**Hand-over after customer visit**

The customer runs assembly lines inside lamp makers' plants and builds its own line equipment. It wants a floor-standing automatic screw fastening machine with two heads and two stations, so that one operator loads a housing while another is being screwed. It needs 60 a year. Shorter and longer versions will follow.

- **Work:** plastic housings 948 x 82 x 52 mm, open at the top, up to 0.8 mm wider and 3 mm longer. Each takes 22 pan-head screws M2.5 x 4 (ISO 7045, cross recess) in two rows 30 mm apart, 11 in a row at 73.25 mm pitch. The screw seats lie 25 mm below the rim.
- **Torque:** adjustable from 0.3 to 1.6 N m.
- **Rate:** one finished housing every 60 s.
- **Accuracy:** each screw starts within 0.3 mm of its hole.
- **Payload:** 10 kg a station, for heavier housings to come.
- **Loading:** standing, with the housing's underside 750 to 1,000 mm above the floor.
- **Bay:** 1.1 x 2.2 m, including everything that moves, with doors shut.
- **Mass:** 300 kg at most. Two people roll it between lines; it must stand firm in use.
- **Dirt:** dropped screws must not reach the guides.
- **Supplies:** 220 V from a 10 A socket (GB 1002), 1,200 W at most; air at 0.5 MPa through an 8 mm hose.
- **Stopping:** an emergency stop to IEC 60204-1. At full load, whatever moves halts within 100 mm. No head may fall when power is cut.
- **Service:** on site, with hand tools and spares from the trade.
- **Cost:** 60,000 yuan a machine, parts and labour.

# The design

**What the housing asks for**

The screws spread over 732.5 mm lengthwise but only 30 mm across. The long movement therefore belongs to the housing and the short one to the head. A screw 4 mm long under a 5 mm head can turn over in a feed hose, so blow feeding is out. Each head fetches its screws by vacuum from a presenter.

One fetch and drive takes about 3.1 s: 0.35 down, 0.35 up, 0.5 across, 1.0 to go down and drive nine turns, 0.4 up and 0.5 back. One screw at a time makes 22 x 3.1 = 68 s, which is too slow.

**Two stations in a 1.1 m bay**

Two 1,012 mm fixture plates end to end take 2 m before anything moves. They go side by side instead, 420 mm between centres, each on its own sliding table with 700 mm of travel.

Two heads on one beam would fetch their screws on one line across the machine. The tables leave 234 mm free there, enough for one presenter 190 mm wide but not for two, so the heads would queue at it and a jam would stop both. I use two fixed bridges back to back, with a head facing out from each. The bits are 586 mm apart, which is eight screw pitches, so both can drive into the same housing at once. Each row then needs three double stops and five single ones: 16 x 3.1 = 50 s, without overlapping one head's fetch with the other's drive.

The presenters stand between the tables. Slots in their bases shift them 3 mm either way, because a head cannot move lengthwise.

**Moving 22 kg, 7 kg and 3 kg**

All axes use 20-tooth HTD 5M pulleys, 100 mm a turn, with closed-loop steppers. Ball screws and servos would cost more and bring nothing that this work needs.

- **Tables:** a 10 kg load on about 12.5 kg of table. The motor gives 0.6 N m at 1,440 rpm; through 3:1, less the gearbox's losses, that is about 105 N at 800 mm/s, or 4.7 m/s². Without the gearbox the load would be 117 times the rotor's inertia instead of 13. The motor hangs under the deck, since the track stands only 29 mm high. Two 15 mm miniature rails carry four blocks.
- **Heads across:** 1.9 N m x 2/3 on a 15.9 mm radius gives 79 N for about 7 kg, or 11 m/s². An outer bearing supports the motor shaft against the belt.
- **Heads down:** 50 N against 29 N of weight leaves 7 m/s² upward. The power-off brake holds 1.5 / 0.0159 = 94 N.

Shock absorbers end the table travel: 11.8 J a pair against 7.2 J in the table and 1 J from its drive. Polyurethane buffers end the others: 2.6 J a pair against 2.2 J in a crossing head, but its drive's push has still to be added.

**Pressing and seating a small screw**

The driver floats 12 mm on a short rail against two springs, which with its own weight press the bit with about 21 to 37 N. The height of the head then need not match the screw's advance exactly. A bought servo screwdriver covers 0.3 to 1.6 N m and runs at up to 1,000 rpm.

The nozzle is a ground stainless tube of 6 mm, standing 52 mm below its nut, so it reaches the seats 25 mm down. A 5.2 mm pocket takes the screw's head. The tube gives way by up to 5 mm while the bit seats the screw.

**Holding a housing that varies**

Acetal nests leave 1 mm across and 4 mm along. Four leaf springs push the housing against the inner nests and the front stop, so that its size does not move the datum. Two pneumatic swing clamps then hold it. A 20 mm bore on a 12 mm rod pulls 201 mm² x 0.5 MPa = 100 N.

The last screw lies 141 mm beyond the middle of the saddle that carries the 12 mm fixture plate. Under 37 N the plate bends 37 x 141³ / (3 x 69,000 x 34,000) = 0.015 mm if the saddle keeps it level, or 0.06 mm if it tilts.

**Stiff enough without a heavy bed**

A 15 mm steel bed of 892 x 1,650 mm would weigh 173 kg, more than half the allowance. The deck is two extruded 6063 side beams with bar cross members and a 3 mm skin. It stands on a welded cabinet of 40 x 40 x 2 steel tube, whose 600 mm height brings the housing's underside to 869 mm.

The uprights are 30 x 90 mm hollow sections (I = 130,000 mm⁴). The peak drive force of 119 N sways a bridge by 119 x 410³ / (24 x 69,000 x 130,000) = 0.04 mm, if both ends hold. Behind the rail each beam has a closed box, which resists the twist from the overhanging head and carries cables. Stainless plates tie the two bridges together.

**Making 60 a year in several lengths**

Beams, uprights, tracks, Z bodies and covers are extrusions, sawn and drilled in jigs; windows for the motors are milled in the beams and Z bodies. Their screw ports, slots and seats come with the section, and another machine length is another saw cut. Saddles, mounts and shelves are milled from 6061 bar in two or three set-ups; 120 to 240 saddles of a kind a year do not pay for casting patterns. Sheet panels and brackets are laser cut, and folded where needed. Rails, motors, belts, drivers, presenters, clamp cylinders and all electrics but the output board are bought.

**Cables and hoses**

The electrics sit on one 5 mm plate behind the side doors. Leads rise through grommets in the cabinet's roof. Those for the heads climb inside the left uprights, run through the beams' boxes and pass along a chain on each beam. The clamps' air tubes follow a chain outside each table.

**Order of assembly and service**

The cabinet is welded, coated and fitted out. Deck, control panel and presenters follow, then the wired electrical plate through the side opening. Tracks are built on the bench and bolted down; belts, saddles and fixtures follow. The bridges come next, then ties, heads and doors. An X belt can be tensioned with a spanner and a hex key once its cover is off. Screws and nuts take ordinary keys or spanners, or turn by hand.

**Check against the brief**

- **Work:** met. The nests allow 1 mm and 4 mm, and between them the heads reach all 22 screws on either table.
- **Torque:** met by the driver's rating.
- **Rate:** 50 s by calculation; to be tested.
- **Accuracy:** not met at worst. Play of 0.05 mm in a 16 mm guide lets the nozzle's tip stray 0.05 x 60 / 16 = 0.19 mm, and a 4.7 mm head another 0.25 mm in its pocket: 0.44 mm. A longer guide and a centring pocket must be designed, then tested. The deflections above are small, but one rail carries each head's overhang.
- **Payload:** met in drive force and end stops at 10 kg. The leaf springs press with only about 5.5 N each, so the operator must push so heavy a housing against its stops by hand.
- **Loading height:** met, 869 mm. The housing's rear end lies under the bridges while it is loaded; whether the operator can seat 10 kg there has to be tried.
- **Bay:** met. About 0.97 m wide with the driver leads, and about 1.92 m long with open clamps at both ends of travel and the pendant's lead.
- **Mass:** estimated at 230 kg; to be weighed. Four castors carry 80 kg each, and levelling feet take over in use.
- **Dropped screws:** met on tables and bridges, not shown on the heads. On the tables the cover overhangs track walls that stand 10 mm above the deck. A bouncing screw would enter a 7 mm gap under its edge, since even at its slimmest it measures about 4.5 mm, so the cover's skirts reach down to 4 mm above the walls, whose tops turn outward under them. The saddles pass through on webs 2 mm thick and 110 mm long. If one web bore all 295 N of a full table and both bits, it would bend 295 x 7³ / (3 x 69,000 x 73) = 0.007 mm. On the bridges 6 mm slits stay open beside the covers, but the lowest is 1,160 mm above the floor. A raised nozzle holds its screw at 978 mm and the presenters are filled at 992 mm, at least 1,160 - 992 = 168 mm lower, so a dropped screw can't reach them. The Z units' 8 mm gaps reach down to 1,018 mm, only 26 mm above the filling height. A hand may drop a screw from higher, so they need skirts like the tables'. The drivers' short float rails are open at the sides and dip to 967 mm at the presenters, so they need covers.
- **Supplies:** voltage, plug and air are met. Power is estimated at 1,190 W, almost no margin; to be tested.
- **Stopping:** not met if the mains fails. At an emergency stop a full table halts in 0.8² / (2 x 4.7) = 0.07 m, before any delay in the circuit; to be tested. Brakes hold the heads. If the mains fails, a table coasts into its absorbers, and a head that is moving across into its buffers. That can be far more than 100 mm, so buffer modules on the 48 V and 24 V supplies must keep the drives and the controller alive for the 0.8 / 4.7 = 0.17 s in which a full table brakes, and signal the controller to brake every axis and shut the heads' brakes. A DC contactor must cut the 48 V behind its module, or the drives would stay live after an emergency stop; the modules' capacity and the room for all three on the electrical plate have to be worked out.
- **Service:** partly met. Hand tools do, and bought parts come from the trade, but nozzles, springs and the output board are made parts and must be stocked as spares. Catalogue springs must replace the coil springs, and a bought output module the board, once their forces and fit are worked out; will the customer accept the nozzle and the leaf springs as made spares? To change a Y belt, two nests, the fixture plate, the long cover, a saddle and the idler's fork must come off.
- **Other lengths:** prepared for by the same sections, with other rails, belts and sheets; the customer must say which, as the bay leaves only 2.2 - 1.92 = 0.28 m.
- **Cost:** not costed; parts and labour must be added up before release. Steppers, belts, sawn profiles and the absence of castings serve it.

The main weakness is safety. No guard or light curtain surrounds the axes, so the operator at one table can reach the moving heads. One must be added before use; its kind, and its distance from the heads within the 1.1 m bay, have to be worked out. A raised nozzle also passes only about 7 mm above an open clamp, and its screw about 3 mm, so the controller must keep the heads up there until the clamp shuts.

The model that follows still lacks the guard, the buffer modules with their contactor, the catalogue spares, the better nozzle guide and pocket, and the heads' skirts and rail covers. It can't be released without all five.

design.py (build123d, millimetres) builds the pieces and their assembly, and ends with product, the parts list, where each made piece names the folder of its shop programs. Its other words: bodies: what moves as one, the first standing still; joins: how the copies of a body hold; joints: a tree, each at 0 in the pose drawn; stops: copies that meet at the end of a range; couples: gears, screws, belts and cables; springs: their two ends; cables: drawn only; order: each copy with the way it comes from, and how far; show: about six seconds of the product at work; carries: the load of its use; yearly: how many are made in a year; spec: the ratings, loads, sizes and flows of such a product; drives: what moves each axis; tools: tool points with their payload. Part 1 of 5:

FILE: design.py
"""Two-head, two-station screw fastening machine: two bridges back to back over two sliding fixtures."""
import math
from collections import defaultdict, namedtuple
from functools import cache
from itertools import groupby

from build123d import *


# x runs to the right, y to the rear from the cabinet's front face, z up from the floor.
UP, DOWN, RIGHT, LEFT, REAR, FRONT = (0, 0, 1), (0, 0, -1), (1, 0, 0), (-1, 0, 0), (0, 1, 0), (0, -1, 0)
BOTH = (-1, 1)

# Screws
PITCH = {3: 0.5, 4: 0.7, 5: 0.8, 6: 1, 8: 1.25, 10: 1.5, 12: 1.75}
CLEARANCE = {3: 3.4, 4: 4.5, 5: 5.5, 6: 6.6, 8: 9}
COUNTERBORE = {3: 6.5, 4: 8, 5: 10, 6: 11}
CAP_HEAD = {3: (5.5, 2.5), 4: (7, 3), 5: (8.5, 4), 6: (10, 5), 8: (13, 6)}  # ISO 4762: head, key
BUTTON_HEAD = {3: (5.7, 2), 4: (7.6, 2.5), 5: (9.5, 3), 6: (10.5, 4)}  # ISO 7380: head, key
COUNTERSINK = 2.24  # ISO 10642: head over thread
CLINCH_HOLE = 5.4  # self-clinching nut M4
RIVET_NUT_HOLE, RIVET_NUT_HEAD, RIVET_NUT_L, RIVET_NUT_THREAD = 6, 6.9, 8.2, 4.5  # blind rivet nut M4, as set
STUD_L, STUD_FLANGE, TAG_T, TAG_BARREL, WASHER_T = 10, 1, 0.8, (0, 15, 5), 0.5  # earth points

# Cabinet
CAB_W, CAB_L, CAB_BOTTOM, CAB_TOP = 780, 1540, 80, 680
TUBE, TUBE_WALL, TUBE_R = 40, 2, 3
OPEN_W, OPEN_L, OPEN_H = CAB_W - 2 * TUBE, CAB_L - 2 * TUBE, CAB_TOP - CAB_BOTTOM - 2 * TUBE
CAB_MID_Z, POST_X = (CAB_BOTTOM + CAB_TOP) / 2, (CAB_W - TUBE) / 2
SHEET, HEAVY_SHEET, FLANGE, CORNER_GAP = 1.5, 2, 20, 1
DOOR_GAP = 2
DOOR_H, FRONT_DOOR_W, SIDE_DOOR_W = OPEN_H - 2 * DOOR_GAP, OPEN_W - 2 * DOOR_GAP, (OPEN_L - 3 * DOOR_GAP) / 2
HINGE, HINGE_T, HINGE_HOLES, HINGE_SPAN = 50, 5, 30, 280
PULL_W, PULL_H, PULL_RIM, PULL_DEPTH, PULL_LIP = 45, 112, 5, 15, 10
FRONT_PULL_EDGE, SIDE_PULL_EDGE = 52, 71  # from the door's free edge
CATCH_EDGE, CATCH_DEPTH, CATCH_HOLES, CATCH_H = 70, 30, 32, 12  # magnetic catches
FOOT_PLATE_W, FOOT_PLATE_L, FOOT_PLATE_T = 60, 200, 10
FOOT_D, FOOT_H, FOOT_STUD = 80, 24, 64
CASTOR_Y, CASTOR_PLATE, CASTOR_HOLES, CASTOR_H, CASTOR_TRAIL = 160, 60, 48, 70, 23
WHEEL_D, WHEEL_W = 50, 20
RECESS_Y, RECESS_Z, RECESS_W, RECESS_H, RECESS_DEPTH = 402, 290, 300, 236, 100
FAN_Y, FAN_Z, FAN, FAN_T, FAN_HOLES, FAN_BORE = 151, 217, 80, 25, 71.5, 76
REGULATOR_Y, REGULATOR_Z, REGULATOR_OUT = 371, 296, 34
GLAND_X, GLAND_Z = 345, 365
VENT_SLOT, VENT_PITCH, VENT_COUNT = (120, 6), 14, 24  # air inlet in the floor, under the electrics
GROMMET_HOLE, GROMMET_WALL = 60, 5
RISER_X = -305
ROOF_PORTS = {"front": (RISER_X, 480), "bridge": (RISER_X, 790), "rear": (RISER_X, 1230)}  # cable ways
ROOF_HATCH = 80  # a Y motor hangs through it, and comes out into the cabinet
FLOOR_STUDS = {"cabinet": (-250, 1380), "front door": (270, 90), "first side door": (-300, 120), "second side door": (-300, CAB_L - 120)}
DOOR_STUD = (50, 90)  # from the hinged edge and from the sill

# Keyed plugs, each kind in a size of its own
Plug = namedtuple("Plug", "w h length")
PLUGS = {"Power": Plug(10, 13, 10), "Motor": Plug(22, 10, 10), "Signal": Plug(21, 7, 10), "Output": Plug(19, 5, 10), "Sensor": Plug(14, 7, 10),
         "Control": Plug(7, 7, 10), "Switch": Plug(5, 2.2, 6)}
PLUG_DEPTH, PLUG_RIM, PLUG_PITCH = 5, 0.7, (34, 24)

# Electrical plate behind the side doors, with x toward the front and y up
PLATE_POST, PLATE_X, PLATE_Y, PLATE_W, PLATE_H, PLATE_T = 20, -130, 1000, 710, 480, 5
Unit = namedtuple("Unit", "w h depth terminals places sockets", defaults=((),))
DRIVE = Unit(34, 118, 75, 0, [(-310 + 48 * k, 150) for k in range(6)], ("Motor", "Signal", "Control", "Power"))
DRIVER_BOX = Unit(45, 130, 100, 0, [(-10, 150), (55, 150)], DRIVE.sockets)
CONTROLLER = Unit(220, 140, 35, 0, [(215, 150)], ("Signal",) * 11 + ("Sensor",) * 16 + ("Output", "Power"))
SUPPLY_48 = Unit(295, 127, 41, 9, [(-185, -150)])
SUPPLY_24 = Unit(159, 97, 30, 4, [(55, -150)])
FILTER = Unit(50, 64, 30, 3, [(180, -150)])
VALVES = Unit(120, 100, 50, 12, [(240, 0)])
EJECTOR = Unit(20, 80, 50, 3, [(245, -150), (295, -150)])
UNIT_EAR, UNIT_EAR_T, WIRE_PITCH, TERMINAL_D = 14, 2, 9, 7
DIN_X, DIN_L = -190, 240  # top-hat rail EN 60715, 35 x 7.5
BREAKER = Unit(36, 80, 70, 2, [(-115, 0)])
CONTACTOR = Unit(45, 76, 80, 3, [(-160, 0)])
SAFETY_RELAY = Unit(45, 110, 100, 8, [(-210, 0)])
TERMINALS = Unit(56, 56, 45, 10, [(-265, 0)])
BOARD_X, BOARD_W, BOARD_H, BOARD_T, BOARD_EDGE, BOARD_LIFT = 60, 150, 70, 1.6, 5, 8
BOARD_PLUGS = {"supply": (-57, 27), "signals": (10, 27), "valves": (0, -27), "front brake": (46, -27), "rear brake": (58, -27)}

# Deck
DECK_W, DECK_FRONT, DECK_L, DECK_H = 892, -95, 1650, 115
DECK_REAR, DECK_TOP = DECK_FRONT + DECK_L, CAB_TOP + DECK_H
DECK_BEAM_W, DECK_BEAM_WALL, DECK_RIM = 30, 3.5, 17
DECK_FOOT_W, DECK_FOOT_T, LEDGE_W, LEDGE_T = 96, 7, 55, 7  # inner flanges
SLOT_SPAN, SLOT_OPEN, SLOT_W, SLOT_LIP, SLOT_DEPTH = 82, 6.2, 11, 3, 9.2  # T-slot 6
SLOT_HEIGHTS = [DECK_H / 2 + s * SLOT_SPAN / 2 for s in BOTH]
DECK_BOLT_X, DECK_BOLTS_Y = 361, [125 + 430 * k for k in range(4)]
CROSS_W, CROSS_H, CROSS_Y = 30, 40, [-70 + 365 * k for k in range(5)]
CROSS_L, CROSS_BOLT_X = DECK_W - 2 * DECK_BEAM_W - 2, 402
SKIN_T, SKIN_GAP, SKIN_SCREW_X = 3, 1, (330, 135)
DECK_PORT_D, DECK_PORT_Z = 25, 44  # cable way into the left uprights
DECK_END_T = 5
DECK_EARTH = (372, 450)
SOFFIT_W, SOFFIT_Y, SOFFIT_SCREW_X, SOFFIT_SCREWS_Y = 750, (-105, -1), 365, (-80, -20)  # closes the deck's overhang from below
PANEL_BACK = DECK_FRONT - DECK_END_T
PANEL_TOP, PANEL_NOSE, PANEL_LOW = 11, 56, 40  # depths ahead of the panel's back
PANEL_KNEE, PANEL_CHIN, PANEL_WALL, PANEL_LIP = 77, 39, 3, 20
PANEL_SCREWS_X, PANEL_SCREW_EDGE, PANEL_EARTH = (-300, 0, 300), 14, (310, -20)
KEYPAD_X, KEYPAD_W, KEYPAD_H, KEYPAD_RIM = -325, 138, 50, 6
BUTTONS_X, STOP_X, PANEL_HOLE = (-212, -152, 210, 262, 314, 418), 366, 16.2
SOCKET_Z, ROCKER_X, ROCKER_CUT = 20, 378, (28.6, 22)
PENDANT_SOCKET_X, SERIAL_SOCKET_X = -372, -319
DSUB_15, DSUB_9, DSUB_CUT_H = 33.3, 25, 11  # D-sub screw spacings, IEC 60807-3
PENDANT_AT, PENDANT_TURN, PENDANT_L, PENDANT_H = (0, 75), -6, 190, 42

# Shared by the six belt axes. In an axis's own frame x runs along the travel from the
# motor's shaft, y across, and z up from the rail's seat.
BELT_PITCH, BELT_W, BELT_BACK, BELT_LAND, BELT_TOOTH = 5, 10, 1.15, 0.57, 2.05  # HTD 5M
PULLEY_TEETH, PULLEY_FLANGE, PULLEY_W, PULLEY_HUB, PULLEY_HUB_L = 20, 36, 13, 23, 7
PITCH_R = PULLEY_TEETH * BELT_PITCH / (2 * math.pi)
BELT_LEVEL = 16.5  # middle of the belt above the motor's flange
MOTOR, MOTOR_HOLES, MOTOR_SPIGOT, MOTOR_FLANGE = 56.4, 47.14, 38.1, 5  # NEMA 23
Motor = namedtuple("Motor", "length shaft shaft_l")
X_MOTOR, Y_MOTOR, Z_MOTOR = Motor(96, 8, 30), Motor(161, 12, 21), Motor(110, 8, 21)  # lengths with gearbox, brake and encoder
GEARBOX_D, GEARBOX_L, BRAKE_L, ENCODER_D, ENCODER_L = 52, 45, 34, 44, 20
FLOOR_T = 7
IDLER_D, IDLER_LIP = 26.6, 14
BEARING_BORE, BEARING_D, BEARING_W = 8, 16, 5  # 688, clearance C3
BEARING_SEAT, BEARING_JOURNAL = BEARING_D - 0.014, BEARING_BORE - 0.02  # N7 and f7
IDLER_COLLAR = 2.5
IDLER_STACK = IDLER_COLLAR + 2 * BEARING_W
IDLER_SHAFT_L = IDLER_STACK - 0.2  # short of the stack, so that the screw clamps the inner rings
CLAMP_L, CLAMP_H, CLAMP_SCREW_Y, CLAMP_HOLES = 30, 12, 5, 18
JAW_Y = 17.1  # the face that backs the belt
CLAMP_GROOVE, CLAMP_BITE = 3, 0.2  # tight on the HTD 5M tooth; how far the clamp's face presses into the belt
FLAG_T, FLAG_OFFSET, FLAG_DROP = 1, 7, 9
SWITCH_HOLES, SWITCH_L, SWITCH_SIDES, SWITCH_H, LEAD_HOLE = 20, 10, (-6.5, 8), 11, 45
BUFFER_D, BUFFER_H, BUFFER_STUD, BUFFER_Y, BUFFER_Z, OVERRUN = 10, 10, 10, 34.5, 23, 2
BUFFER_BLOCK_L, BUFFER_BLOCK_W, BUFFER_BLOCK_H, BUFFER_BLOCK_SCREWS = 38, 12, 29, (20, 32)
Guide = namedtuple("Guide", "w h waist pitch screw sink top gap block_w block_l steel_l along across deep")
MINI_15 = Guide(15, 10, 12.6, 40, 3, 4.5, 16, 4, 32, 58.8, 43.4, 25, 25, 4)
SIZE_15 = Guide(15, 15, 11, 60, 4, 5.3, 28, 4.3, 34, 61.4, 39.4, 26, 26, 5)
MINI_12 = Guide(12, 8, 10, 25, 3, 4.5, 13, 3, 27, 34.7, 21.7, 15, 20, 3.5)

# Y tracks
TRACK_X, TRACK_W, TRACK_WALL, TRACK_WALL_H, TRACK_LIP_T = 210, 106, 2.5, 6, 2
TRACK_Z = DECK_TOP - SKIN_T + FLOOR_T
COVER_W, COVER_H, COVER_T, COVER_TOP = 120, 15, 2, 25
Y_MOTOR_Y, Y_CENTRES, Y_RAIL_L, Y_RAIL_MID, Y_RAIL_Y = 1445, 1485, 1240, 675, 34
TRACK_START, TRACK_END = Y_MOTOR_Y - DECK_REAR, Y_MOTOR_Y - DECK_FRONT
TRACK_END_T, TRACK_SCREW_Y, TENSION_Y, TENSION_Z = 10, 18, 44, 6
FORK_W, FORK_H, FORK_ROOF, FORK_REACH, FORK_BACK, FORK_LOCK_Y = 100, 22, 5, 14, 36, 30
Y_SADDLE_L, Y_SADDLE_SPAN, Y_BLOCK_X, Y_CLAMP_X = 110, 450, -16, 35
Y_BRIDGE_TOP, Y_LEG, Y_WING, Y_EAR, Y_EAR_TOP, Y_EAR_HOLES = 22, (50.5, 56), (7, 9), (63, 75), 42, 80
ABSORBER_D, ABSORBER_PITCH, ABSORBER_L, ABSORBER_STROKE, ABSORBER_CAP_D, ABSORBER_CAP_L, ABSORBER_NUT = 10, 1, 45, 7, 8, 6, 4
ABSORBER_Y, ABSORBER_Z, STRIKER_L, STRIKER_W = 38, 15, 7, 11
ABSORBER_BLOCK_L, ABSORBER_BLOCK_W, ABSORBER_BLOCK_H, ABSORBER_HEAD, ABSORBER_FOOT, ABSORBER_BLOCK_SCREWS = 44, 16, 22, 14, 7, (23, 36)
Y_HOME, Y_TRAVEL = 400, 700  # middle of the table
TABLE_Y = {"left": 640, "right": 660}

# Fixtures, with x outward from the track's middle
FIXTURE_IN, FIXTURE_OUT, FIXTURE_L, FIXTURE_T = -90, 146, 1012, 12
FIXTURE_TOP = TRACK_Z + Y_EAR_TOP + FIXTURE_T
EDGE_STRIP_L, EDGE_STRIP_T, EDGE_STRIP_SCREWS = 800, 3, (-375, -125, 125, 375)
WORK_X, WORK_W, WORK_L, WORK_H = -27, 82, 948, 52
SPARE_W, SPARE_L = 1, 4  # room for a wide, long or warm part, which lies against the inner nests and the front stop
LEAD_IN, LEAD_IN_ANGLE = 4, 30
NEST_L, NEST_H, NEST_WALL, NEST_STEP, NEST_SEAT, NEST_HOLES, NEST_SCREW_X = 80, 42, 12, 18, 16, 50, -7
NESTS_Y = (-370, -170, 170, 370)
STOP_W, STOP_SEAT = 92, 30
LEAF_T, LEAF_W, LEAF_R, LEAF_FOOT, LEAF_SCREWS = 0.5, 12, 2, 28, (10, 22)
LEAF_KNEE, LEAF_H, LEAF_LEAN, LEAF_FLARE = (0.2, 32), 46, 5, 35  # from the work's face and the plate; degrees
LEAF_FREE, SIDE_LEAF_SPAN, END_LEAF_SPAN = 5, 540, 40  # bent 5 degrees further than it sits, a leaf presses with 5.5 N
CYLINDER_X, CYLINDER_Y, CYLINDER, CYLINDER_H, CYLINDER_HOLES = 58, 457, 34, 64, 24  # compact cylinder of bore 20
ROD_D, ROD_TOP, ROD_FLATS, ROD_TENON, CLAMP_LIFT, CLAMP_SWING = 12, 77, 8, 3, 12, 90
CLAMP_BASE_ENDS, CLAMP_BASE_W, CLAMP_BASE_T, CLAMP_BASE_SCREWS, CLAMP_BASE_SLOT = (-36, 80), 40, 5, (-26, 42, 66), 9.5
ARM_L, ARM_TAIL, ARM_W, ARM_H, ARM_SCREWS = 38, 13, 16, 12, (17, 30)
BAR_START, BAR_END, BAR_W, BAR_T = 10, 134, 15, 4
PAD_D, PAD_H, PAD_STUD, PAD_SPAN, PAD_SQUEEZE, THIN_NUT = 15, 18, 18, 74, 0.4, 2
PAD_LEAD = 1  # the far pad is set lower by what the bar bends under 50 N

# Bridges
BRIDGE_Y, BRIDGE_GAP = 793, 94
UPRIGHT_T, UPRIGHT_W, UPRIGHT_H, UPRIGHT_BOLTS = 30, 90, 576, 36
UPRIGHT_INNER, UPRIGHT_OUTER, UPRIGHT_END = 6, 3, 5  # walls
UPRIGHTS_Y = [BRIDGE_Y + s * (BRIDGE_GAP + UPRIGHT_W) / 2 for s in BOTH]
BEAM_H, BEAM_WALL, BEAM_FRONT, BEAM_BACK = 100, 4, 60, -30
BEAM_TOP = CAB_TOP + UPRIGHT_H
BEAM_Z, BEAM_SEAT = BEAM_TOP - BEAM_H / 2, BRIDGE_GAP / 2 - BEAM_BACK
BEAM_PORTS, PORT_SLIT = (88, 37), 1.7  # screw ports, across and deep; the mouth of those in the floor
BEAM_DUCT_Z, BEAM_DUCT_D, BEAM_DUCT_PITCH, MOTOR_LEAD_X = -16, 16, 36, 90  # cable ways
X_MOTOR_X, X_CENTRES, X_RAIL_L = -400, 790, 740
BEAM_START, BEAM_END = -DECK_W / 2 - X_MOTOR_X, DECK_W / 2 - X_MOTOR_X
STRIP_W, STRIP_H, STRIP_T, STRIP_SCREWS, STRIP_RIB, STRIP_LAP, STRIP_SCREW_X = 80, 7, 2, 47, 8, 21, 13
TIE_H, TIE_T, TIE_SCREWS = 100, 3, (68, 72)
RATING_X, RATING_W, RATING_H = 211, 94, 56
MOUNT_L, MOUNT_W, MOUNT_LIFT, MOUNT_HORN, MOUNT_HOLES, MOTOR_WINDOW = 60, 79, 23, 6, (32, 2 * BUFFER_Y), 58
SUPPORT_L, SUPPORT_W, SUPPORT_H, SUPPORT_GAP, SUPPORT_ROOF, SUPPORT_SEAT, SUPPORT_HOLES = 24, 64, 25, 40, 8, 7, 52
SLIDER_L, SLIDER_W, SLIDER_H, SLIDER_FOOT, SLIDER_LOCK_Y, SLIDER_BOLT_Z = 28, 54, 32, 6, 22, 10
ANCHOR_GAP, ANCHOR_T, ANCHOR_W, ANCHOR_H, ANCHOR_HOLES = 10, 12, 40, 20, 26
SADDLE_L, SADDLE_W, SADDLE_LEG, SADDLE_FLOOR, SADDLE_SIDE, BLOCK_SPAN, FLAG_Y = 104, 78, 16, 34, 43, 64, -26
X_EAR_L, X_EAR, X_EAR_TOP, X_EAR_HOLES = 86, (41, 55), 80, (40, 100)
X_TRAVEL = 600
HEAD_X = {"front": -195, "rear": -200}

# Z units
Z_W, Z_WALL, Z_WALL_H, Z_START, Z_END, Z_CAP_T, Z_STRIP = 90, 3, 36, -37, 307, 8, 44
Z_MOTOR_Z, Z_CENTRES, Z_RAIL_L, Z_PORT = 1325, 285, 234, (41, -3.5)
Z_SEAT = BEAM_SEAT + X_EAR_TOP + FLOOR_T
Z_EAR, Z_EAR_TOP, Z_EAR_HOLES = (41, 52), 56, 40
Z_HOME, Z_TRAVEL = 100, 100  # middle of the saddle, under the motor's shaft
Z_DROP = {"front": 160, "rear": 135}
HOOD_DEPTH, HOOD_H, HOOD_TAB, HOOD_SCREWS = 56, 88, 64, 44

# Tool, with the bit's axis as z, y toward the beam and z = 0 at the middle pair of its screws
TOOL_RISE = 5  # above the saddle's middle; a raised nozzle passes 7 over an open clamp
TOOL_PLATE_Y, TOOL_PLATE_T, TOOL_PLATE_BOTTOM = 63, 10, -122
BIT_REACH = Z_SEAT + Z_EAR_TOP + TOOL_PLATE_T + TOOL_PLATE_Y
GUIDE_W, GUIDE_T, GUIDE_TOP, GUIDE_BOTTOM, GUIDE_SCREW_X, GUIDE_SCREWS_Z = 64, 8, -36, -190, 25, (-45, -78)
GUIDE_Y = TOOL_PLATE_Y - GUIDE_T
FLOAT_RAIL_L, FLOAT_RAIL_Z, FLOAT = 70, -153, 12
CARRIER_W, CARRIER_H, CARRIER_T, CARRIER_Z, CARRIER_SCREW_X = 50, 42, 8, -161, 19
CARRIER_Y = GUIDE_Y - MINI_12.top
SHELF_DOWEL_D, SHELF_DOWEL_L, SHELF_DOWEL_X = 3, 12, 12
SHELF_SLOT_L, SHELF_SLOT_W = 5, SHELF_DOWEL_D + 0.04
SHELF_W, SHELF_T, SHELF_Z = 74, 12, CARRIER_Z + CARRIER_H / 2
NOSE_W, NOSE_T, NOSE_Z = 24, 10, CARRIER_Z - CARRIER_H / 2
FLOAT_POST_X, FLOAT_POST_Y, FLOAT_POST_D, FLOAT_POST_L = 30, 36, 6, 40
SPRING_BAR_T, SPRING_BAR_Y, SPRING_BAR_SCREW_X = 10, 30, 16
SPRING_L = FLOAT_POST_L - SPRING_BAR_T
SPRING_BAR_Z = SHELF_Z + SHELF_T + SPRING_L
Spring = namedtuple("Spring", "d wire coils free fitted")
FLOAT_SPRING = Spring(8.6, 0.8, 12, 38, SPRING_L)  # two of them and the float's weight press the bit with 21 to 37 N
DRIVER_D, DRIVER_L, DRIVER_FLANGE, DRIVER_NOSE, DRIVER_NOSE_L, DRIVER_PCD = 56, 118, 14, 22, 20, 44
CHUCK_D, CHUCK_Z, BIT_D, BIT_L, BIT_GRIP = 12, -161, 4, 100, 12
BIT_SHANK, BLADE_D = 20, 3
BIT_TIP = CHUCK_Z + BIT_GRIP - BIT_L
VACUUM_D, VACUUM_H, VACUUM_SPIGOT, VACUUM_PORT_Z, VACUUM_FLAT = 20, 19, 14, 7, 8.5
CHAMBER_D, CHAMBER_TOP, CHAMBER_LIP = 8.5, 12, 5
BUSH_D, BUSH_L, BUSH_Z, BUSH_FLOAT = 8, 4, 13, 0.5
NOZZLE_NUT_D, NOZZLE_NUT_H, NOZZLE_THREAD_L, NOZZLE_PLAY = 18, 8, 8, 0.05
NOZZLE_D, NOZZLE_BORE, TIP_Z, NOZZLE_STROKE = 6, 4, -252, 5  # the nozzle leads the bit, and gives way as the screw's head seats
POCKET_D, POCKET_DEPTH, POCKET_LEAD_IN = 5.2, 1.6, 0.2  # for the head of an M2.5 screw, ISO 7045
COLLAR_D, COLLAR_H = 8, 3
COLLAR_Z = NOZZLE_THREAD_L - NOSE_T
NOZZLE_SPRING = Spring(7.8, 0.6, 5, 17, CHAMBER_TOP - COLLAR_Z - COLLAR_H)  # 3.6 to 6.7 N, against 2.4 N of suction

# Presenters and cable chains
PRESENTER_W, PRESENTER_L, PRESENTER_H, PRESENTER_STEP, PRESENTER_SLOPE = 190, 260, 192, 103, (71, 107)
PRESENTER_FEET, PRESENTER_FOOT_H, PICK_EDGE, DISC_D = (150, 215), 4, 13, 44
PRESENTER_BASE_W, PRESENTER_BASE_Y, PRESENTER_BASE_T, PRESENTER_LOCKS, PRESENTER_SHIFT = 170, (-120, 156), 5, (130, 143), 3
Chain = namedtuple("Chain", "w h radius lower upper sag holes")  # runs are measured from the bend's centre
X_CHAIN, Y_CHAIN = Chain(40, 20, 47, 525, 350, 0, 28), Chain(26, 18, 57, 1340, 345, 25, 14)
CHAIN_LINK, CHAIN_WALL, CHAIN_TONGUE = 25, 2.5, 20
X_CHAIN_Y, X_CHAIN_PORT = 71, -425  # from the middle between the bridges; cable hole
Y_CHAIN_X, BRACKET_Y, BRACKET_W, BRACKET_T = 190, 140, 40, 3
TUBE_GUARD_L, TUBE_GUARD_H, TUBE_GUARD_W, TUBE_GUARD_SCREWS = 800, 14, 24, (-380, -260, 0, 260, 380)
Y_CHAIN_PORT = 1538


# ---------------------------------------------------------------- features

Bore = namedtuple("Bore", "at way d depth thread blind head sunk cone reamed", defaults=(0, False, 0, 0, 0, False))  # thread: its pitch


def drilled(d, depth, way, points, **more):
    """Holes that start at the points and run the given way."""
    return [Bore(tuple(p), way, d, depth, **more) for p in points]


def tapped(m, depth, way, points, **more):
    return drilled(m, depth, way, points, thread=PITCH[m], **more)


def clearance(m, depth, way, points, sunk=0):
    return drilled(CLEARANCE[m], depth, way, points, head=COUNTERBORE[m] if sunk else 0, sunk=sunk)


def countersunk(m, depth, way, points):
    return drilled(CLEARANCE[m], depth, way, points, cone=COUNTERSINK * m)


def for_rivet_nuts(points, way=DOWN):
    return drilled(RIVET_NUT_HOLE, TUBE_WALL, way, points, cone=RIVET_NUT_HEAD)


def grid(along, across, z, x=0, y=0):
    """The corners of a rectangle; two points if one side is 0."""
    return sorted({(x + i * along / 2, y + j * across / 2, z) for i in BOTH for j in BOTH})


def frame(origin, x_dir, z_dir):
    return Plane(origin, x_dir, z_dir).location


def mouth(hole):
    return Plane(hole.at, z_dir=-Vector(hole.way)).location


def drill(table):
    """Cuts a table of holes into the part being built."""
    for _, alike in groupby((h for group in table.values() for h in group), key=lambda h: h[1:]):
        alike = list(alike)
        h = alike[0]
        below = dict(align=(Align.CENTER, Align.CENTER, Align.MAX), mode=Mode.SUBTRACT)
        with Locations(*map(mouth, alike)):
            Cylinder(h.d / 2, h.depth, **below)
            if h.thread and h.blind:
                Cylinder((h.d - h.thread) / 2, h.depth + 2 * h.thread, **below)
            if h.sunk:
                Cylinder(h.head / 2, h.sunk, **below)
            if h.cone:
                Cone(h.d / 2, h.cone / 2, (h.cone - h.d) / 2, **below)


def span(size, middle=0):
    return middle - size / 2, middle + size / 2


def block(x, y, z, mode=Mode.ADD):
    """A box between two values on each axis."""
    with Locations((sum(x) / 2, sum(y) / 2, sum(z) / 2)):
        Box(abs(x[1] - x[0]), abs(y[1] - y[0]), abs(z[1] - z[0]), mode=mode)


def boss(d, z, at=(0, 0), mode=Mode.ADD):
    """An upright cylinder between two heights."""
    with Locations((at[0], at[1], sum(z) / 2)):
        Cylinder(d / 2, abs(z[1] - z[0]), mode=mode)


def hexagon(flats, z, mode=Mode.ADD):
    with BuildSketch(Plane.XY.offset(z[0])) as outline:
        RegularPolygon(flats / 2, 6, major_radius=False)
    extrude(outline.sketch, amount=z[1] - z[0], mode=mode)


def patch(x, y, mode=Mode.ADD):
    """A rectangle between two values on each axis of a sketch."""
    with Locations((sum(x) / 2, sum(y) / 2)):
        Rectangle(abs(x[1] - x[0]), abs(y[1] - y[0]), mode=mode)


def window(w, h, r, at, depth):
    """Cuts a rounded rectangle to both sides of a place."""
    with BuildSketch(Plane(at)) as outline:
        RectangleRounded(w, h, r)
    extrude(outline.sketch, amount=depth, both=True, mode=Mode.SUBTRACT)


def corners(sketch, points):
    return [v for v in sketch.vertices() if any(math.dist((v.X, v.Y), p) < 0.01 for p in points)]


def screw_ports(m, ports, wall=2.3):
    """Open screw ports of an extrusion: x, y and the angle toward which each opens."""
    core = m - PITCH[m]
    with Locations(*[Location((x, y), angle) for x, y, angle in ports]):
        Circle(core / 2 + wall)
        Circle(core / 2, mode=Mode.SUBTRACT)
        Polygon((0, 0), (core / 2 + 2.6, -0.6 * (core / 2 + 2.6)), (core / 2 + 2.6, 0.6 * (core / 2 + 2.6)), align=None, mode=Mode.SUBTRACT)


def folded(plane, points, t, r=None):
    """Section of a sheet folded along its middle line; the inside radius is one thickness unless given."""
    with BuildSketch(plane) as section:
        with BuildLine():
            FilletPolyline(*points, radius=(r or t) + t / 2)
        trace(line_width=t)
    return section.sketch


def tray(w, h, depth, t):
    """A panel with its face on z = 0 and four flanges folded up."""
    for plane, across, along in ((Plane.XZ, w, h), (Plane.YZ, h, w)):
        side = (across - t) / 2
        section = folded(plane, [(-side, depth), (-side, t / 2), (side, t / 2), (side, depth)], t)
        extrude(section, amount=along / 2 - 2 * t - CORNER_GAP, both=True)


def square_tube(size, length, holes):
    with BuildPart() as tube:
        with BuildSketch(Plane.YZ):
            RectangleRounded(size, size, TUBE_R)
            RectangleRounded(size - 2 * TUBE_WALL, size - 2 * TUBE_WALL, TUBE_R - TUBE_WALL, mode=Mode.SUBTRACT)
        extrude(amount=length / 2, both=True)
        drill(holes)
    return tube.part


def length_of(section, ends):
    """A length of an extruded section along x."""
    extrude(Plane.YZ.offset(ends[0]) * section, amount=ends[1] - ends[0], dir=RIGHT)


def rail_holes(guide, length, middle=0):
    count = int((length - 10) // guide.pitch) + 1
    return [middle + (k - (count - 1) / 2) * guide.pitch for k in range(count)]


# ---------------------------------------------------------------- cabinet

def vent(size):
    return {"vent": drilled(3.5, TUBE_WALL, DOWN, [(0, 0, size / 2)])}  # lets the weld's gas out


def catch_screws(places, way):
    return for_rivet_nuts([p for x in places for p in grid(CATCH_HOLES, 0, -way[2] * TUBE / 2, x, CATCH_DEPTH - TUBE / 2)], way)


POST_L = CAB_TOP - CAB_BOTTOM
PLAIN_TUBE_HOLES = vent(TUBE)
HINGE_POST_HOLES = {"hinges": for_rivet_nuts([p for s in BOTH for p in grid(HINGE_HOLES, 0, TUBE / 2, s * HINGE_SPAN / 2, (TUBE + DOOR_GAP - HINGE_HOLES) / 2)])}
TOP_RAIL_HOLES = {
    "deck": clearance(8, TUBE_WALL, DOWN, [(y - CAB_L / 2, POST_X - DECK_BOLT_X, TUBE / 2) for y in DECK_BOLTS_Y]),
    "access": drilled(14, TUBE_WALL, UP, [(y - CAB_L / 2, POST_X - DECK_BOLT_X, -TUBE / 2) for y in DECK_BOLTS_Y]),
}
SIDE_CATCHES, FRONT_CATCHES = span(2 * CATCH_EDGE + DOOR_GAP), [CATCH_EDGE - FRONT_DOOR_W / 2]
SIDE_SILL_HOLES = {"catches": catch_screws(SIDE_CATCHES, DOWN)}
SIDE_HEAD_HOLES = TOP_RAIL_HOLES | {"catches": catch_screws(SIDE_CATCHES, UP)}
FRONT_SILL_HOLES = {"catches": catch_screws(FRONT_CATCHES, DOWN)}
FRONT_HEAD_HOLES = {"catches": catch_screws(FRONT_CATCHES, UP)}
PLATE_SCREWS = (PLATE_W - PLATE_POST, PLATE_H - 60)
PLATE_POST_HOLES = {"plate": for_rivet_nuts(grid(PLATE_SCREWS[1], 0, PLATE_POST / 2))}
POST_TIE_HOLES = vent(PLATE_POST)


def make_hinge_post():
    return square_tube(TUBE, POST_L, HINGE_POST_HOLES)


def make_corner_post():
    return square_tube(TUBE, POST_L, PLAIN_TUBE_HOLES)


def make_top_rail():
    return square_tube(TUBE, OPEN_L, TOP_RAIL_HOLES)


def make_bottom_rail():
    return square_tube(TUBE, OPEN_L, PLAIN_TUBE_HOLES)


def make_side_sill():
    return square_tube(TUBE, OPEN_L, SIDE_SILL_HOLES)


def make_side_head_rail():
    return square_tube(TUBE, OPEN_L, SIDE_HEAD_HOLES)


def make_cross_rail():
    return square_tube(TUBE, OPEN_W, PLAIN_TUBE_HOLES)


def make_front_sill():
    return square_tube(TUBE, OPEN_W, FRONT_SILL_HOLES)


def make_front_head_rail():
    return square_tube(TUBE, OPEN_W, FRONT_HEAD_HOLES)


def make_plate_post():
    return square_tube(PLATE_POST, OPEN_H, PLATE_POST_HOLES)


def make_post_tie():
    return square_tube(PLATE_POST, OPEN_W, POST_TIE_HOLES)


FOOT_PLATE_HOLES = {
    "foot": tapped(12, FOOT_PLATE_T, DOWN, [((FOOT_PLATE_W - TUBE) / 2, TUBE / 2, FOOT_PLATE_T)]),
    "castor": tapped(6, FOOT_PLATE_T, DOWN, grid(CASTOR_HOLES, CASTOR_HOLES, FOOT_PLATE_T, y=CASTOR_Y)),
}


def make_foot_plate():
    with BuildPart() as plate:
        block(span(FOOT_PLATE_W), (0, FOOT_PLATE_L), (0, FOOT_PLATE_T))
        fillet(plate.edges().filter_by(Axis.Z), TUBE_R)
        drill(FOOT_PLATE_HOLES)
    return plate.part


def make_cabinet_floor():
    with BuildPart() as floor:
        tray(OPEN_W, OPEN_L, FLANGE, SHEET)
        with BuildSketch():
            with Locations((VENT_SLOT[0] / 2 - PLATE_X, PLATE_Y - CAB_L / 2)), GridLocations(0, VENT_PITCH, 1, VENT_COUNT):
                SlotOverall(*VENT_SLOT)
        extrude(amount=SHEET, mode=Mode.SUBTRACT)
    return floor.part


def make_cabinet_roof():
    with BuildPart() as roof:
        tray(OPEN_W, OPEN_L, FLANGE, SHEET)
        for x, y in ROOF_PORTS.values():
            boss(GROMMET_HOLE, (0, SHEET), (-x, y - CAB_L / 2), Mode.SUBTRACT)
        for x in span(2 * TRACK_X):
            boss(ROOF_HATCH, (0, SHEET), (x, Y_MOTOR_Y - CAB_L / 2), Mode.SUBTRACT)
    return roof.part


def make_rear_wall():
    with BuildPart() as wall:
        tray(OPEN_W, OPEN_H, FLANGE, SHEET)
    return wall.part


def make_side_wall():
    with BuildPart() as wall:
        tray(OPEN_L / 2, OPEN_H, FLANGE, SHEET)
    return wall.part


SERVICE_WALL_Y = TUBE + OPEN_L / 4
FAN_AT = (SERVICE_WALL_Y - FAN_Y, FAN_Z - CAB_MID_Z)
SERVICE_WALL_HOLES = {"fan": clearance(4, SHEET, UP, grid(FAN_HOLES, FAN_HOLES, 0, *FAN_AT))}


def make_service_wall():
    with BuildPart() as wall:
        tray(OPEN_L / 2, OPEN_H, FLANGE, SHEET)
        window(RECESS_W, RECESS_H, 2, Pos(SERVICE_WALL_Y - RECESS_Y, RECESS_Z - CAB_MID_Z), SHEET)
        boss(FAN_BORE, (0, SHEET), FAN_AT, Mode.SUBTRACT)
        drill(SERVICE_WALL_HOLES)
    return wall.part


RECESS_X = CAB_W / 2 - SHEET - RECESS_DEPTH
REGULATOR_AT = (REGULATOR_Y - RECESS_Y, REGULATOR_Z - RECESS_Z)
REGULATOR_SCREWS, AIR_PORT_Y = 56, 450
RECESS_HOLES = {
    "regulator": drilled(CLINCH_HOLE, HEAVY_SHEET, UP, grid(REGULATOR_SCREWS, 0, 0, *REGULATOR_AT)),
    "air": drilled(12, HEAVY_SHEET, UP, [(AIR_PORT_Y - RECESS_Y, REGULATOR_AT[1], 0)]),
    "gland": drilled(16.5, HEAVY_SHEET, LEFT, [(RECESS_W / 2 + HEAVY_SHEET, GLAND_Z - RECESS_Z, GLAND_X - RECESS_X)]),
}


def make_recess_box():
    with BuildPart() as box:
        tray(RECESS_W + 2 * HEAVY_SHEET, RECESS_H + 2 * HEAVY_SHEET, RECESS_DEPTH, HEAVY_SHEET)
        drill(RECESS_HOLES)
    return box.part


def door_holes(w):
    return {"hinges": drilled(CLINCH_HOLE, SHEET, DOWN, [p for y in span(HINGE_SPAN) for p in grid(0, HINGE_HOLES, SHEET, (HINGE_HOLES - DOOR_GAP - w) / 2, y)])}


def door(w, pull_edge):
    """Hinged at its -x edge."""
    with BuildPart() as leaf:
        tray(w, DOOR_H, FLANGE, SHEET)
        window(PULL_W - 2 * PULL_RIM, PULL_H - 2 * PULL_RIM, 2, Pos(w / 2 - pull_edge, 0), SHEET)
        drill(door_holes(w))
    return leaf.part


def make_front_door():
    return door(FRONT_DOOR_W, FRONT_PULL_EDGE)


def make_side_door():
    return door(SIDE_DOOR_W, SIDE_PULL_EDGE)


def ear_points(unit, z, x=0, y=0):
    return grid(0, unit.h + UNIT_EAR, z, x, y)


BOARD_SCREWS = (BOARD_W - 2 * BOARD_EDGE, BOARD_H - 2 * BOARD_EDGE)
ELECTRICAL_PLATE_HOLES = {
    "posts": clearance(4, PLATE_T, DOWN, grid(*PLATE_SCREWS, PLATE_T)),
    "units": tapped(4, PLATE_T, DOWN, [p for unit in (DRIVE, DRIVER_BOX, CONTROLLER, SUPPLY_48, SUPPLY_24, FILTER, VALVES, EJECTOR)
                                       for at in unit.places for p in ear_points(unit, PLATE_T, *at)]),
    "rail": tapped(4, PLATE_T, DOWN, grid(DIN_L - 20, 0, PLATE_T, DIN_X)),
    "board": tapped(3, PLATE_T, DOWN, grid(*BOARD_SCREWS, PLATE_T, BOARD_X)),
    "earth": tapped(4, PLATE_T, DOWN, [(-45, 0, PLATE_T)]),
}


def make_electrical_plate():
    """It stands on its two feet while its screws go in."""
    with BuildPart() as plate:
        with BuildSketch() as outline:
            Rectangle(PLATE_W, PLATE_H)
            for x in span(PLATE_SCREWS[0]):
                patch(span(PLATE_POST, x), (-OPEN_H / 2, 0))
            fillet(outline.vertices(), 5)
        extrude(amount=PLATE_T)
        drill(ELECTRICAL_PLATE_HOLES)
    return plate.part


BOARD_HOLES = {"screws": drilled(3.2, BOARD_T, DOWN, grid(*BOARD_SCREWS, BOARD_T))}


def make_output_board():
    with BuildPart() as board:
        block(span(BOARD_W), span(BOARD_H), (0, BOARD_T))
        drill(BOARD_HOLES)
    return board.part


# ---------------------------------------------------------------- deck

DECK_PORTS = [(DECK_BEAM_W - 6, 8, 135), (DECK_BEAM_W - 6, DECK_H - 10, 225)]


def deck_beam_section():
    """x inward from the outer face, y up from the cabinet."""
    wall, ledge = DECK_BEAM_WALL, DECK_H - SKIN_T - CROSS_H
    with BuildSketch() as section:
        patch((0, DECK_BEAM_W), (0, DECK_H - SKIN_T))
        patch((0, DECK_RIM), (0, DECK_H))
        patch((wall, DECK_BEAM_W - wall), (wall + 1, DECK_H - SKIN_T - wall), Mode.SUBTRACT)
        patch((DECK_BEAM_W, DECK_FOOT_W), (0, DECK_FOOT_T))
        patch((DECK_BEAM_W, LEDGE_W), (ledge - LEDGE_T, ledge))
        for z, edge in zip(SLOT_HEIGHTS, (0, DECK_H)):
            patch((0, SLOT_DEPTH + 2.5), (edge, z + math.copysign(SLOT_W / 2 + 2.5, z - edge)))
            patch((SLOT_LIP, SLOT_DEPTH), span(SLOT_W, z), Mode.SUBTRACT)
            patch((0, SLOT_LIP), span(SLOT_OPEN, z), Mode.SUBTRACT)
        screw_ports(5, DECK_PORTS)
    return section.sketch


def deck_beam_holes(side):
    """The beam's x is the machine's y on the right side, and runs against it on the left."""
    return {
        "cabinet": clearance(8, DECK_FOOT_T, DOWN, [(side * y, DECK_W / 2 - DECK_BOLT_X, DECK_FOOT_T) for y in DECK_BOLTS_Y]),
        "cross members": tapped(6, LEDGE_T, DOWN, [(side * y, DECK_W / 2 - CROSS_BOLT_X, DECK_H - SKIN_T - CROSS_H) for y in CROSS_Y]),
        "soffit": tapped(4, DECK_FOOT_T, UP, [(side * y, DECK_W / 2 - SOFFIT_SCREW_X, 0) for y in SOFFIT_SCREWS_Y]),
        "earth": tapped(4, DECK_FOOT_T, DOWN, [(side * DECK_EARTH[1], DECK_W / 2 - DECK_EARTH[0], DECK_FOOT_T)]),
        "front": tapped(5, 14, (side, 0, 0), [(side * DECK_FRONT, x, z) for x, z, _ in DECK_PORTS], blind=True),
        "rear": tapped(5, 14, (-side, 0, 0), [(side * DECK_REAR, x, z) for x, z, _ in DECK_PORTS], blind=True),
        "cables": drilled(DECK_PORT_D, DECK_BEAM_W, FRONT, [(-y, DECK_BEAM_W, DECK_PORT_Z) for y in UPRIGHTS_Y if side < 0]),
    }


def deck_beam(side):
    with BuildPart() as beam:
        length_of(deck_beam_section(), sorted((side * DECK_FRONT, side * DECK_REAR)))
        drill(deck_beam_holes(side))
    return beam.part


def make_left_deck_beam():
    return deck_beam(-1)


def make_right_deck_beam():
    return deck_beam(1)


CROSS_MEMBER_HOLES = {
    "ends": countersunk(6, CROSS_H, DOWN, grid(2 * CROSS_BOLT_X, 0, 0)),
    "tracks": tapped(5, 12, DOWN, [p for s in BOTH for p in grid(2 * TRACK_SCREW_Y, 0, 0, s * TRACK_X)], blind=True),
    "skin": tapped(3, 9, DOWN, [p for x in SKIN_SCREW_X for p in grid(2 * x, 0, 0)], blind=True),
    "panel access": drilled(COUNTERBORE[4], CROSS_W, FRONT, [(x, CROSS_W / 2, SKIN_T - PANEL_SCREW_EDGE) for x in PANEL_SCREWS_X]),
}


def make_cross_member():
    with BuildPart() as bar:
        block(span(CROSS_L), span(CROSS_W), (-CROSS_H, 0))
        drill(CROSS_MEMBER_HOLES)
    return bar.part


DECK_END_HOLES = {"beams": countersunk(5, DECK_END_T, DOWN, [(s * (DECK_W / 2 - x), z, DECK_END_T) for s in BOTH for x, z, _ in DECK_PORTS])}
PANEL_SCREWS = [(x, z) for x in PANEL_SCREWS_X for z in (PANEL_SCREW_EDGE, DECK_H - PANEL_SCREW_EDGE)]
DECK_FRONT_HOLES = DECK_END_HOLES | {"panel": clearance(4, DECK_END_T, UP, [(x, z, 0) for x, z in PANEL_SCREWS])}


def make_deck_rear_plate():
    with BuildPart() as plate:
        block(span(DECK_W), (0, DECK_H), (0, DECK_END_T))
        drill(DECK_END_HOLES)
    return plate.part


def make_deck_front_plate():
    with BuildPart() as plate:
        block(span(DECK_W), (0, DECK_H), (0, DECK_END_T))
        for side in BOTH:
            window(290, 50, 8, Pos(side * 260, DECK_H / 2 - 5), DECK_END_T)  # wiring to the panel
        drill(DECK_FRONT_HOLES)
    return plate.part


DECK_SOFFIT_HOLES = {"screws": clearance(4, SKIN_T, UP, [p for y in SOFFIT_SCREWS_Y for p in grid(2 * SOFFIT_SCREW_X, 0, 0, y=y)])}


def make_deck_soffit():
    with BuildPart() as soffit:
        block(span(SOFFIT_W), SOFFIT_Y, (0, SKIN_T))
        fillet(soffit.edges().filter_by(Axis.Z), 5)
        drill(DECK_SOFFIT_HOLES)
    return soffit.part


def y_chain_anchor(table):
    """Where the fixed end of a table's chain is screwed down."""
    return TABLE_Y[table] - BRACKET_Y - Y_CHAIN.upper + Y_CHAIN.lower


def side_skin_holes(side):
    chain_x = side * (TRACK_X + Y_CHAIN_X)
    return {
        "screws": countersunk(3, SKIN_T, DOWN, [(side * SKIN_SCREW_X[0], y, SKIN_T) for y in CROSS_Y]),
        "chain": drilled(CLINCH_HOLE, SKIN_T, UP, grid(Y_CHAIN.holes, 0, 0, chain_x, y_chain_anchor("left" if side < 0 else "right"))),
        "tubes": drilled(20, SKIN_T, DOWN, [(chain_x, Y_CHAIN_PORT, SKIN_T)]),
    }


def side_skin(side):
    with BuildPart() as skin:
        block((side * (TRACK_X + TRACK_W / 2 + SKIN_GAP / 2), side * (DECK_W / 2 - DECK_RIM - 2 * SKIN_GAP)), (DECK_FRONT, DECK_REAR), (0, SKIN_T))
        drill(side_skin_holes(side))
    return skin.part


def make_left_skin():
    return side_skin(-1)


def make_right_skin():
    return side_skin(1)


PRESENTER_OFFSET = BIT_REACH + PICK_EDGE - PRESENTER_L / 2
PRESENTER_SLOTS = grid(PRESENTER_LOCKS[0], 0, 0, y=PRESENTER_LOCKS[1])
MIDDLE_SKIN_HOLES = {
    "screws": countersunk(3, SKIN_T, DOWN, [p for y in CROSS_Y[::2] for p in grid(2 * SKIN_SCREW_X[1], 0, SKIN_T, y=y)]),
    "presenters": drilled(CLINCH_HOLE, SKIN_T, UP, [(x, BRIDGE_Y + s * (PRESENTER_OFFSET - y), 0) for s in BOTH for x, y, _ in PRESENTER_SLOTS]),
    "leads": drilled(20, SKIN_T, UP, [(0, BRIDGE_Y, 0)]),
}


def make_middle_skin():
    with BuildPart() as skin:
        block(span(2 * TRACK_X - TRACK_W - SKIN_GAP), (DECK_FRONT, DECK_REAR), (0, SKIN_T))
        drill(MIDDLE_SKIN_HOLES)
    return skin.part


PRESENTER_BASE_HOLES = {"presenter": countersunk(4, PRESENTER_BASE_T, UP, grid(*PRESENTER_FEET, 0))}


def make_presenter_base():
    """Its slots bring the pick-up point under the nozzle in y, in which a head cannot move."""
    with BuildPart() as base:
        with BuildSketch() as outline:
            patch(span(PRESENTER_BASE_W), PRESENTER_BASE_Y)
            fillet(outline.vertices(), 5)
            with Locations(*PRESENTER_SLOTS):
                SlotCenterToCenter(2 * PRESENTER_SHIFT, CLEARANCE[4], rotation=90, mode=Mode.SUBTRACT)
        extrude(amount=PRESENTER_BASE_T)
        drill(PRESENTER_BASE_HOLES)
    return base.part


PANEL_OUTLINE = [(0, 0), (0, DECK_H), (-PANEL_TOP, DECK_H), (-PANEL_NOSE, PANEL_KNEE), (-PANEL_NOSE, PANEL_CHIN), (-PANEL_LOW, PANEL_CHIN), (-PANEL_LOW, 0)]
PANEL_PORTS = [(-10, DECK_H - 5, 270), (5 - PANEL_NOSE, PANEL_KNEE - 3, 0), (5 - PANEL_NOSE, PANEL_CHIN + 5, 45), (5 - PANEL_LOW, 5, 45),
               (-4, DECK_H - PANEL_LIP - 2, 180), (-4, PANEL_LIP + 2, 180)]
SLOPE = frame((0, -(PANEL_TOP + PANEL_NOSE) / 2, (DECK_H + PANEL_KNEE) / 2), RIGHT, (0, PANEL_KNEE - DECK_H, PANEL_NOSE - PANEL_TOP))
APRON = frame((0, -PANEL_LOW, SOCKET_Z), RIGHT, FRONT)
SOCKETS = ((PENDANT_SOCKET_X, DSUB_15), (SERIAL_SOCKET_X, DSUB_9))
SLOPE_WINDOWS = [(KEYPAD_X, KEYPAD_W - 2 * KEYPAD_RIM, KEYPAD_H - 2 * KEYPAD_RIM, 3.5)]
APRON_WINDOWS = [(ROCKER_X, *ROCKER_CUT, 1.6), *[(x, screws - 6, DSUB_CUT_H, 2) for x, screws in SOCKETS]]
PANEL_HOLES = {
    "buttons": drilled(PANEL_HOLE, PANEL_WALL, tuple(-Plane(SLOPE).z_dir), [(SLOPE * Pos(x, 0)).position for x in (*BUTTONS_X, STOP_X)]),
    "sockets": tapped(3, PANEL_WALL, REAR, [(x + s * screws / 2, -PANEL_LOW, SOCKET_Z) for x, screws in SOCKETS for s in BOTH]),
    "earth": tapped(4, PANEL_WALL, UP, [(*PANEL_EARTH, 0)]),  # the thread and the washer's seat are masked in anodising
    "back": tapped(4, 5, FRONT, [(x, 0, z) for x, z in PANEL_SCREWS]),
    "left": tapped(3, 9, RIGHT, [(-DECK_W / 2, y, z) for y, z, _ in PANEL_PORTS], blind=True),
    "right": tapped(3, 9, LEFT, [(DECK_W / 2, y, z) for y, z, _ in PANEL_PORTS], blind=True),
}


def panel_section():
    with BuildSketch() as section:
        outline = Polygon(*PANEL_OUTLINE, align=None)
        offset(outline, -PANEL_WALL, kind=Kind.INTERSECTION, mode=Mode.SUBTRACT)
        patch((-5, 0), (0, DECK_H))
        patch((-5, 0), (PANEL_LIP, DECK_H - PANEL_LIP), Mode.SUBTRACT)
        screw_ports(3, PANEL_PORTS)
    return section.sketch


def make_control_panel():
    with BuildPart() as panel:
        length_of(panel_section(), span(DECK_W))
        for face, windows in ((SLOPE, SLOPE_WINDOWS), (APRON, APRON_WINDOWS)):
            for x, w, h, r in windows:
                window(w, h, r, face * Pos(x, 0), PANEL_WALL + 0.5)
        drill(PANEL_HOLES)
    return panel.part

PANEL_CAP_HOLES = {"screws": clearance(3, SHEET, DOWN, [(y, z, SHEET) for y, z, _ in PANEL_PORTS])}


def make_panel_cap():
    with BuildPart() as cap:
        with BuildSketch() as outline:
            Polygon(*PANEL_OUTLINE, align=None)
            fillet(outline.vertices(), 1)
        extrude(amount=SHEET)
        drill(PANEL_CAP_HOLES)
    return cap.part


# ---------------------------------------------------------------- pieces that the axes share

def make_idler():
    with BuildPart() as idler:
        boss(PULLEY_FLANGE, span(PULLEY_W))
        boss(PULLEY_FLANGE, span(BELT_W + 1), mode=Mode.SUBTRACT)
        boss(IDLER_D, span(BELT_W + 1))
        boss(IDLER_LIP, span(PULLEY_W), mode=Mode.SUBTRACT)
        boss(BEARING_SEAT, (-BEARING_W, PULLEY_W / 2), mode=Mode.SUBTRACT)  # seat for two bearings 688
        chamfer(idler.edges().group_by(Axis.Z)[-1].sort_by(SortBy.RADIUS)[0], 0.3)
    return idler.part


IDLER_COLLAR_D = 10.4


def make_idler_shaft():
    with BuildPart() as shaft:
        boss(IDLER_COLLAR_D, (0, IDLER_COLLAR))
        boss(BEARING_JOURNAL, (IDLER_COLLAR, IDLER_SHAFT_L))
        chamfer(shaft.edges().group_by(Axis.Z)[-1], 0.3)
        boss(CLEARANCE[5], (0, IDLER_SHAFT_L), mode=Mode.SUBTRACT)
    return shaft.part


BELT_CLAMP_HOLES = {"screws": countersunk(4, CLAMP_H, DOWN, grid(CLAMP_HOLES, 0, CLAMP_H, y=CLAMP_SCREW_Y))}


def make_belt_clamp():
    """Its grooves grip six teeth of the belt, and its countersunk screws draw it up to squeeze the belt against the saddle's jaw."""
    face = PITCH_R - BELT_LAND + CLAMP_BITE
    with BuildPart() as clamp:
        with BuildSketch():
            patch(span(CLAMP_L + 2), (-2, face))
            with Locations((0, face)), GridLocations(BELT_PITCH, 0, CLAMP_L // BELT_PITCH, 1):
                SlotOverall(2 * BELT_TOOTH + 0.5, CLAMP_GROOVE, rotation=90, mode=Mode.SUBTRACT)
        extrude(amount=CLAMP_H)
        drill(BELT_CLAMP_HOLES)
    return clamp.part


FLAG_L = CLAMP_HOLES + 10
FLAG_FOLD = [(6, FLAG_T / 2), (-FLAG_OFFSET, FLAG_T / 2), (-FLAG_OFFSET, FLAG_DROP)]
FLAG_HOLES = {"screws": clearance(4, FLAG_T, DOWN, grid(0, CLAMP_HOLES, FLAG_T))}


def make_home_flag():
    with BuildPart() as flag:
        extrude(folded(Plane.XZ, FLAG_FOLD, FLAG_T), amount=FLAG_L / 2, both=True)
        drill(FLAG_HOLES)
    return flag.part


MOUNT_H = MOUNT_LIFT + FLOOR_T
MOTOR_MOUNT_HOLES = {
    "spigot": drilled(MOTOR_SPIGOT + 0.1, FLOOR_T, UP, [(0, 0, MOUNT_LIFT)], cone=MOTOR_SPIGOT + 0.9),
    "motor": tapped(5, FLOOR_T, DOWN, grid(MOTOR_HOLES, MOTOR_HOLES, MOUNT_H)),
    "support": tapped(4, FLOOR_T, DOWN, grid(0, SUPPORT_HOLES, MOUNT_H), cone=4.4),
    "legs": clearance(4, MOUNT_H, DOWN, grid(*MOUNT_HOLES, MOUNT_H)),
    "buffers": tapped(4, BUFFER_STUD + 2, LEFT, grid(0, 2 * BUFFER_Y, MOUNT_LIFT, MOUNT_L / 2 + MOUNT_HORN), blind=True),
}


def make_motor_mount():
    """Its two horns carry the buffers; the guide block runs in between them."""
    face, horn, bay = MOUNT_L / 2, MOUNT_L / 2 + MOUNT_HORN, span(42)
    with BuildPart() as mount:
        with BuildSketch() as outline:
            patch((-face, horn), span(MOUNT_W))
            Polygon((face, bay[1]), (face, bay[0]), (horn, bay[0] - MOUNT_HORN), (horn, bay[1] + MOUNT_HORN), align=None, mode=Mode.SUBTRACT)
            fillet(corners(outline, [(face, y) for y in bay]), 9)
        extrude(amount=MOUNT_H)
        block((-face, horn), span(MOTOR_WINDOW + 1), (0, MOUNT_LIFT), Mode.SUBTRACT)
        drill(MOTOR_MOUNT_HOLES)
    return mount.part


SHAFT_SUPPORT_HOLES = {
    "bearing": drilled(BEARING_SEAT, SUPPORT_SEAT, DOWN, [(0, 0, SUPPORT_H)], blind=True, cone=BEARING_D + 0.6),  # 688
    "shaft": drilled(13, SUPPORT_ROOF - SUPPORT_SEAT, DOWN, [(0, 0, SUPPORT_H - SUPPORT_SEAT)]),
    "screws": clearance(4, SUPPORT_H, DOWN, grid(0, SUPPORT_HOLES, SUPPORT_H), sunk=6),
}


def make_shaft_support():
    """Bridges an X pulley; its bearing takes 100 of the belt's 140 N off the motor."""
    with BuildPart() as support:
        block(span(SUPPORT_L), span(SUPPORT_W), (0, SUPPORT_H))
        block(span(SUPPORT_L), span(SUPPORT_GAP), (0, SUPPORT_H - SUPPORT_ROOF), Mode.SUBTRACT)
        drill(SHAFT_SUPPORT_HOLES)
    return support.part


IDLER_SLIDER_HOLES = {
    "shaft": tapped(5, 14, DOWN, [(0, 0, SLIDER_H)], blind=True),
    "tension": tapped(5, 14, LEFT, [(SLIDER_L / 2, 0, SLIDER_BOLT_Z)], blind=True),
}
TENSION_SLOT = 11


def make_idler_slider():
    with BuildPart() as slider:
        with BuildSketch():
            RectangleRounded(SLIDER_L, SLIDER_W, 2)
            with GridLocations(0, 2 * SLIDER_LOCK_Y, 1, 2):
                SlotOverall(TENSION_SLOT, CLEARANCE[4], mode=Mode.SUBTRACT)
        extrude(amount=SLIDER_FOOT)
        block(span(SLIDER_L), span(22), (SLIDER_FOOT, SLIDER_H))
        drill(IDLER_SLIDER_HOLES)
    return slider.part


TENSION_BLOCK_HOLES = {
    "screws": clearance(4, ANCHOR_H, DOWN, grid(0, ANCHOR_HOLES, ANCHOR_H)),
    "tension": clearance(5, ANCHOR_T, LEFT, [(ANCHOR_T / 2, 0, SLIDER_BOLT_Z)]),
}


def make_tension_block():
    with BuildPart() as anchor:
        block(span(ANCHOR_T), span(ANCHOR_W), (0, ANCHOR_H))
        drill(TENSION_BLOCK_HOLES)
    return anchor.part


SADDLE_HOLES = {
    "blocks": countersunk(4, SADDLE_FLOOR - SIZE_15.top, DOWN, [p for s in BOTH for p in grid(SIZE_15.along, SIZE_15.across, SADDLE_FLOOR, s * BLOCK_SPAN / 2)]),
    "clamp": tapped(4, SADDLE_FLOOR - SIZE_15.top, UP, grid(CLAMP_HOLES, 0, SIZE_15.top, y=CLAMP_SCREW_Y)),
    "flag": tapped(4, 9, UP, grid(CLAMP_HOLES, 0, SADDLE_LEG, y=FLAG_Y), blind=True),
}


def saddle_body():
    """What the X and Z saddles share: a recess for the blocks, and a belt channel with the jaw in one side."""
    channel, jaw, ramp = 21, CLAMP_L / 2 - 2, 8
    block(span(SADDLE_L), span(SADDLE_W), (SADDLE_LEG, SADDLE_SIDE))
    block(span(SADDLE_L), span(SIZE_15.block_w + 0.2), (SADDLE_LEG, SIZE_15.top), Mode.SUBTRACT)
    with BuildSketch(Plane.XY.offset(SADDLE_FLOOR)) as way:
        Rectangle(SADDLE_L, 2 * channel)
        Polygon((-jaw, JAW_Y), (jaw, JAW_Y), (jaw + ramp, channel), (-jaw - ramp, channel), align=None, mode=Mode.SUBTRACT)
        fillet(corners(way, [(s * (jaw + ramp), channel) for s in BOTH]), 9)
    extrude(way.sketch, amount=SADDLE_SIDE - SADDLE_FLOOR, mode=Mode.SUBTRACT)
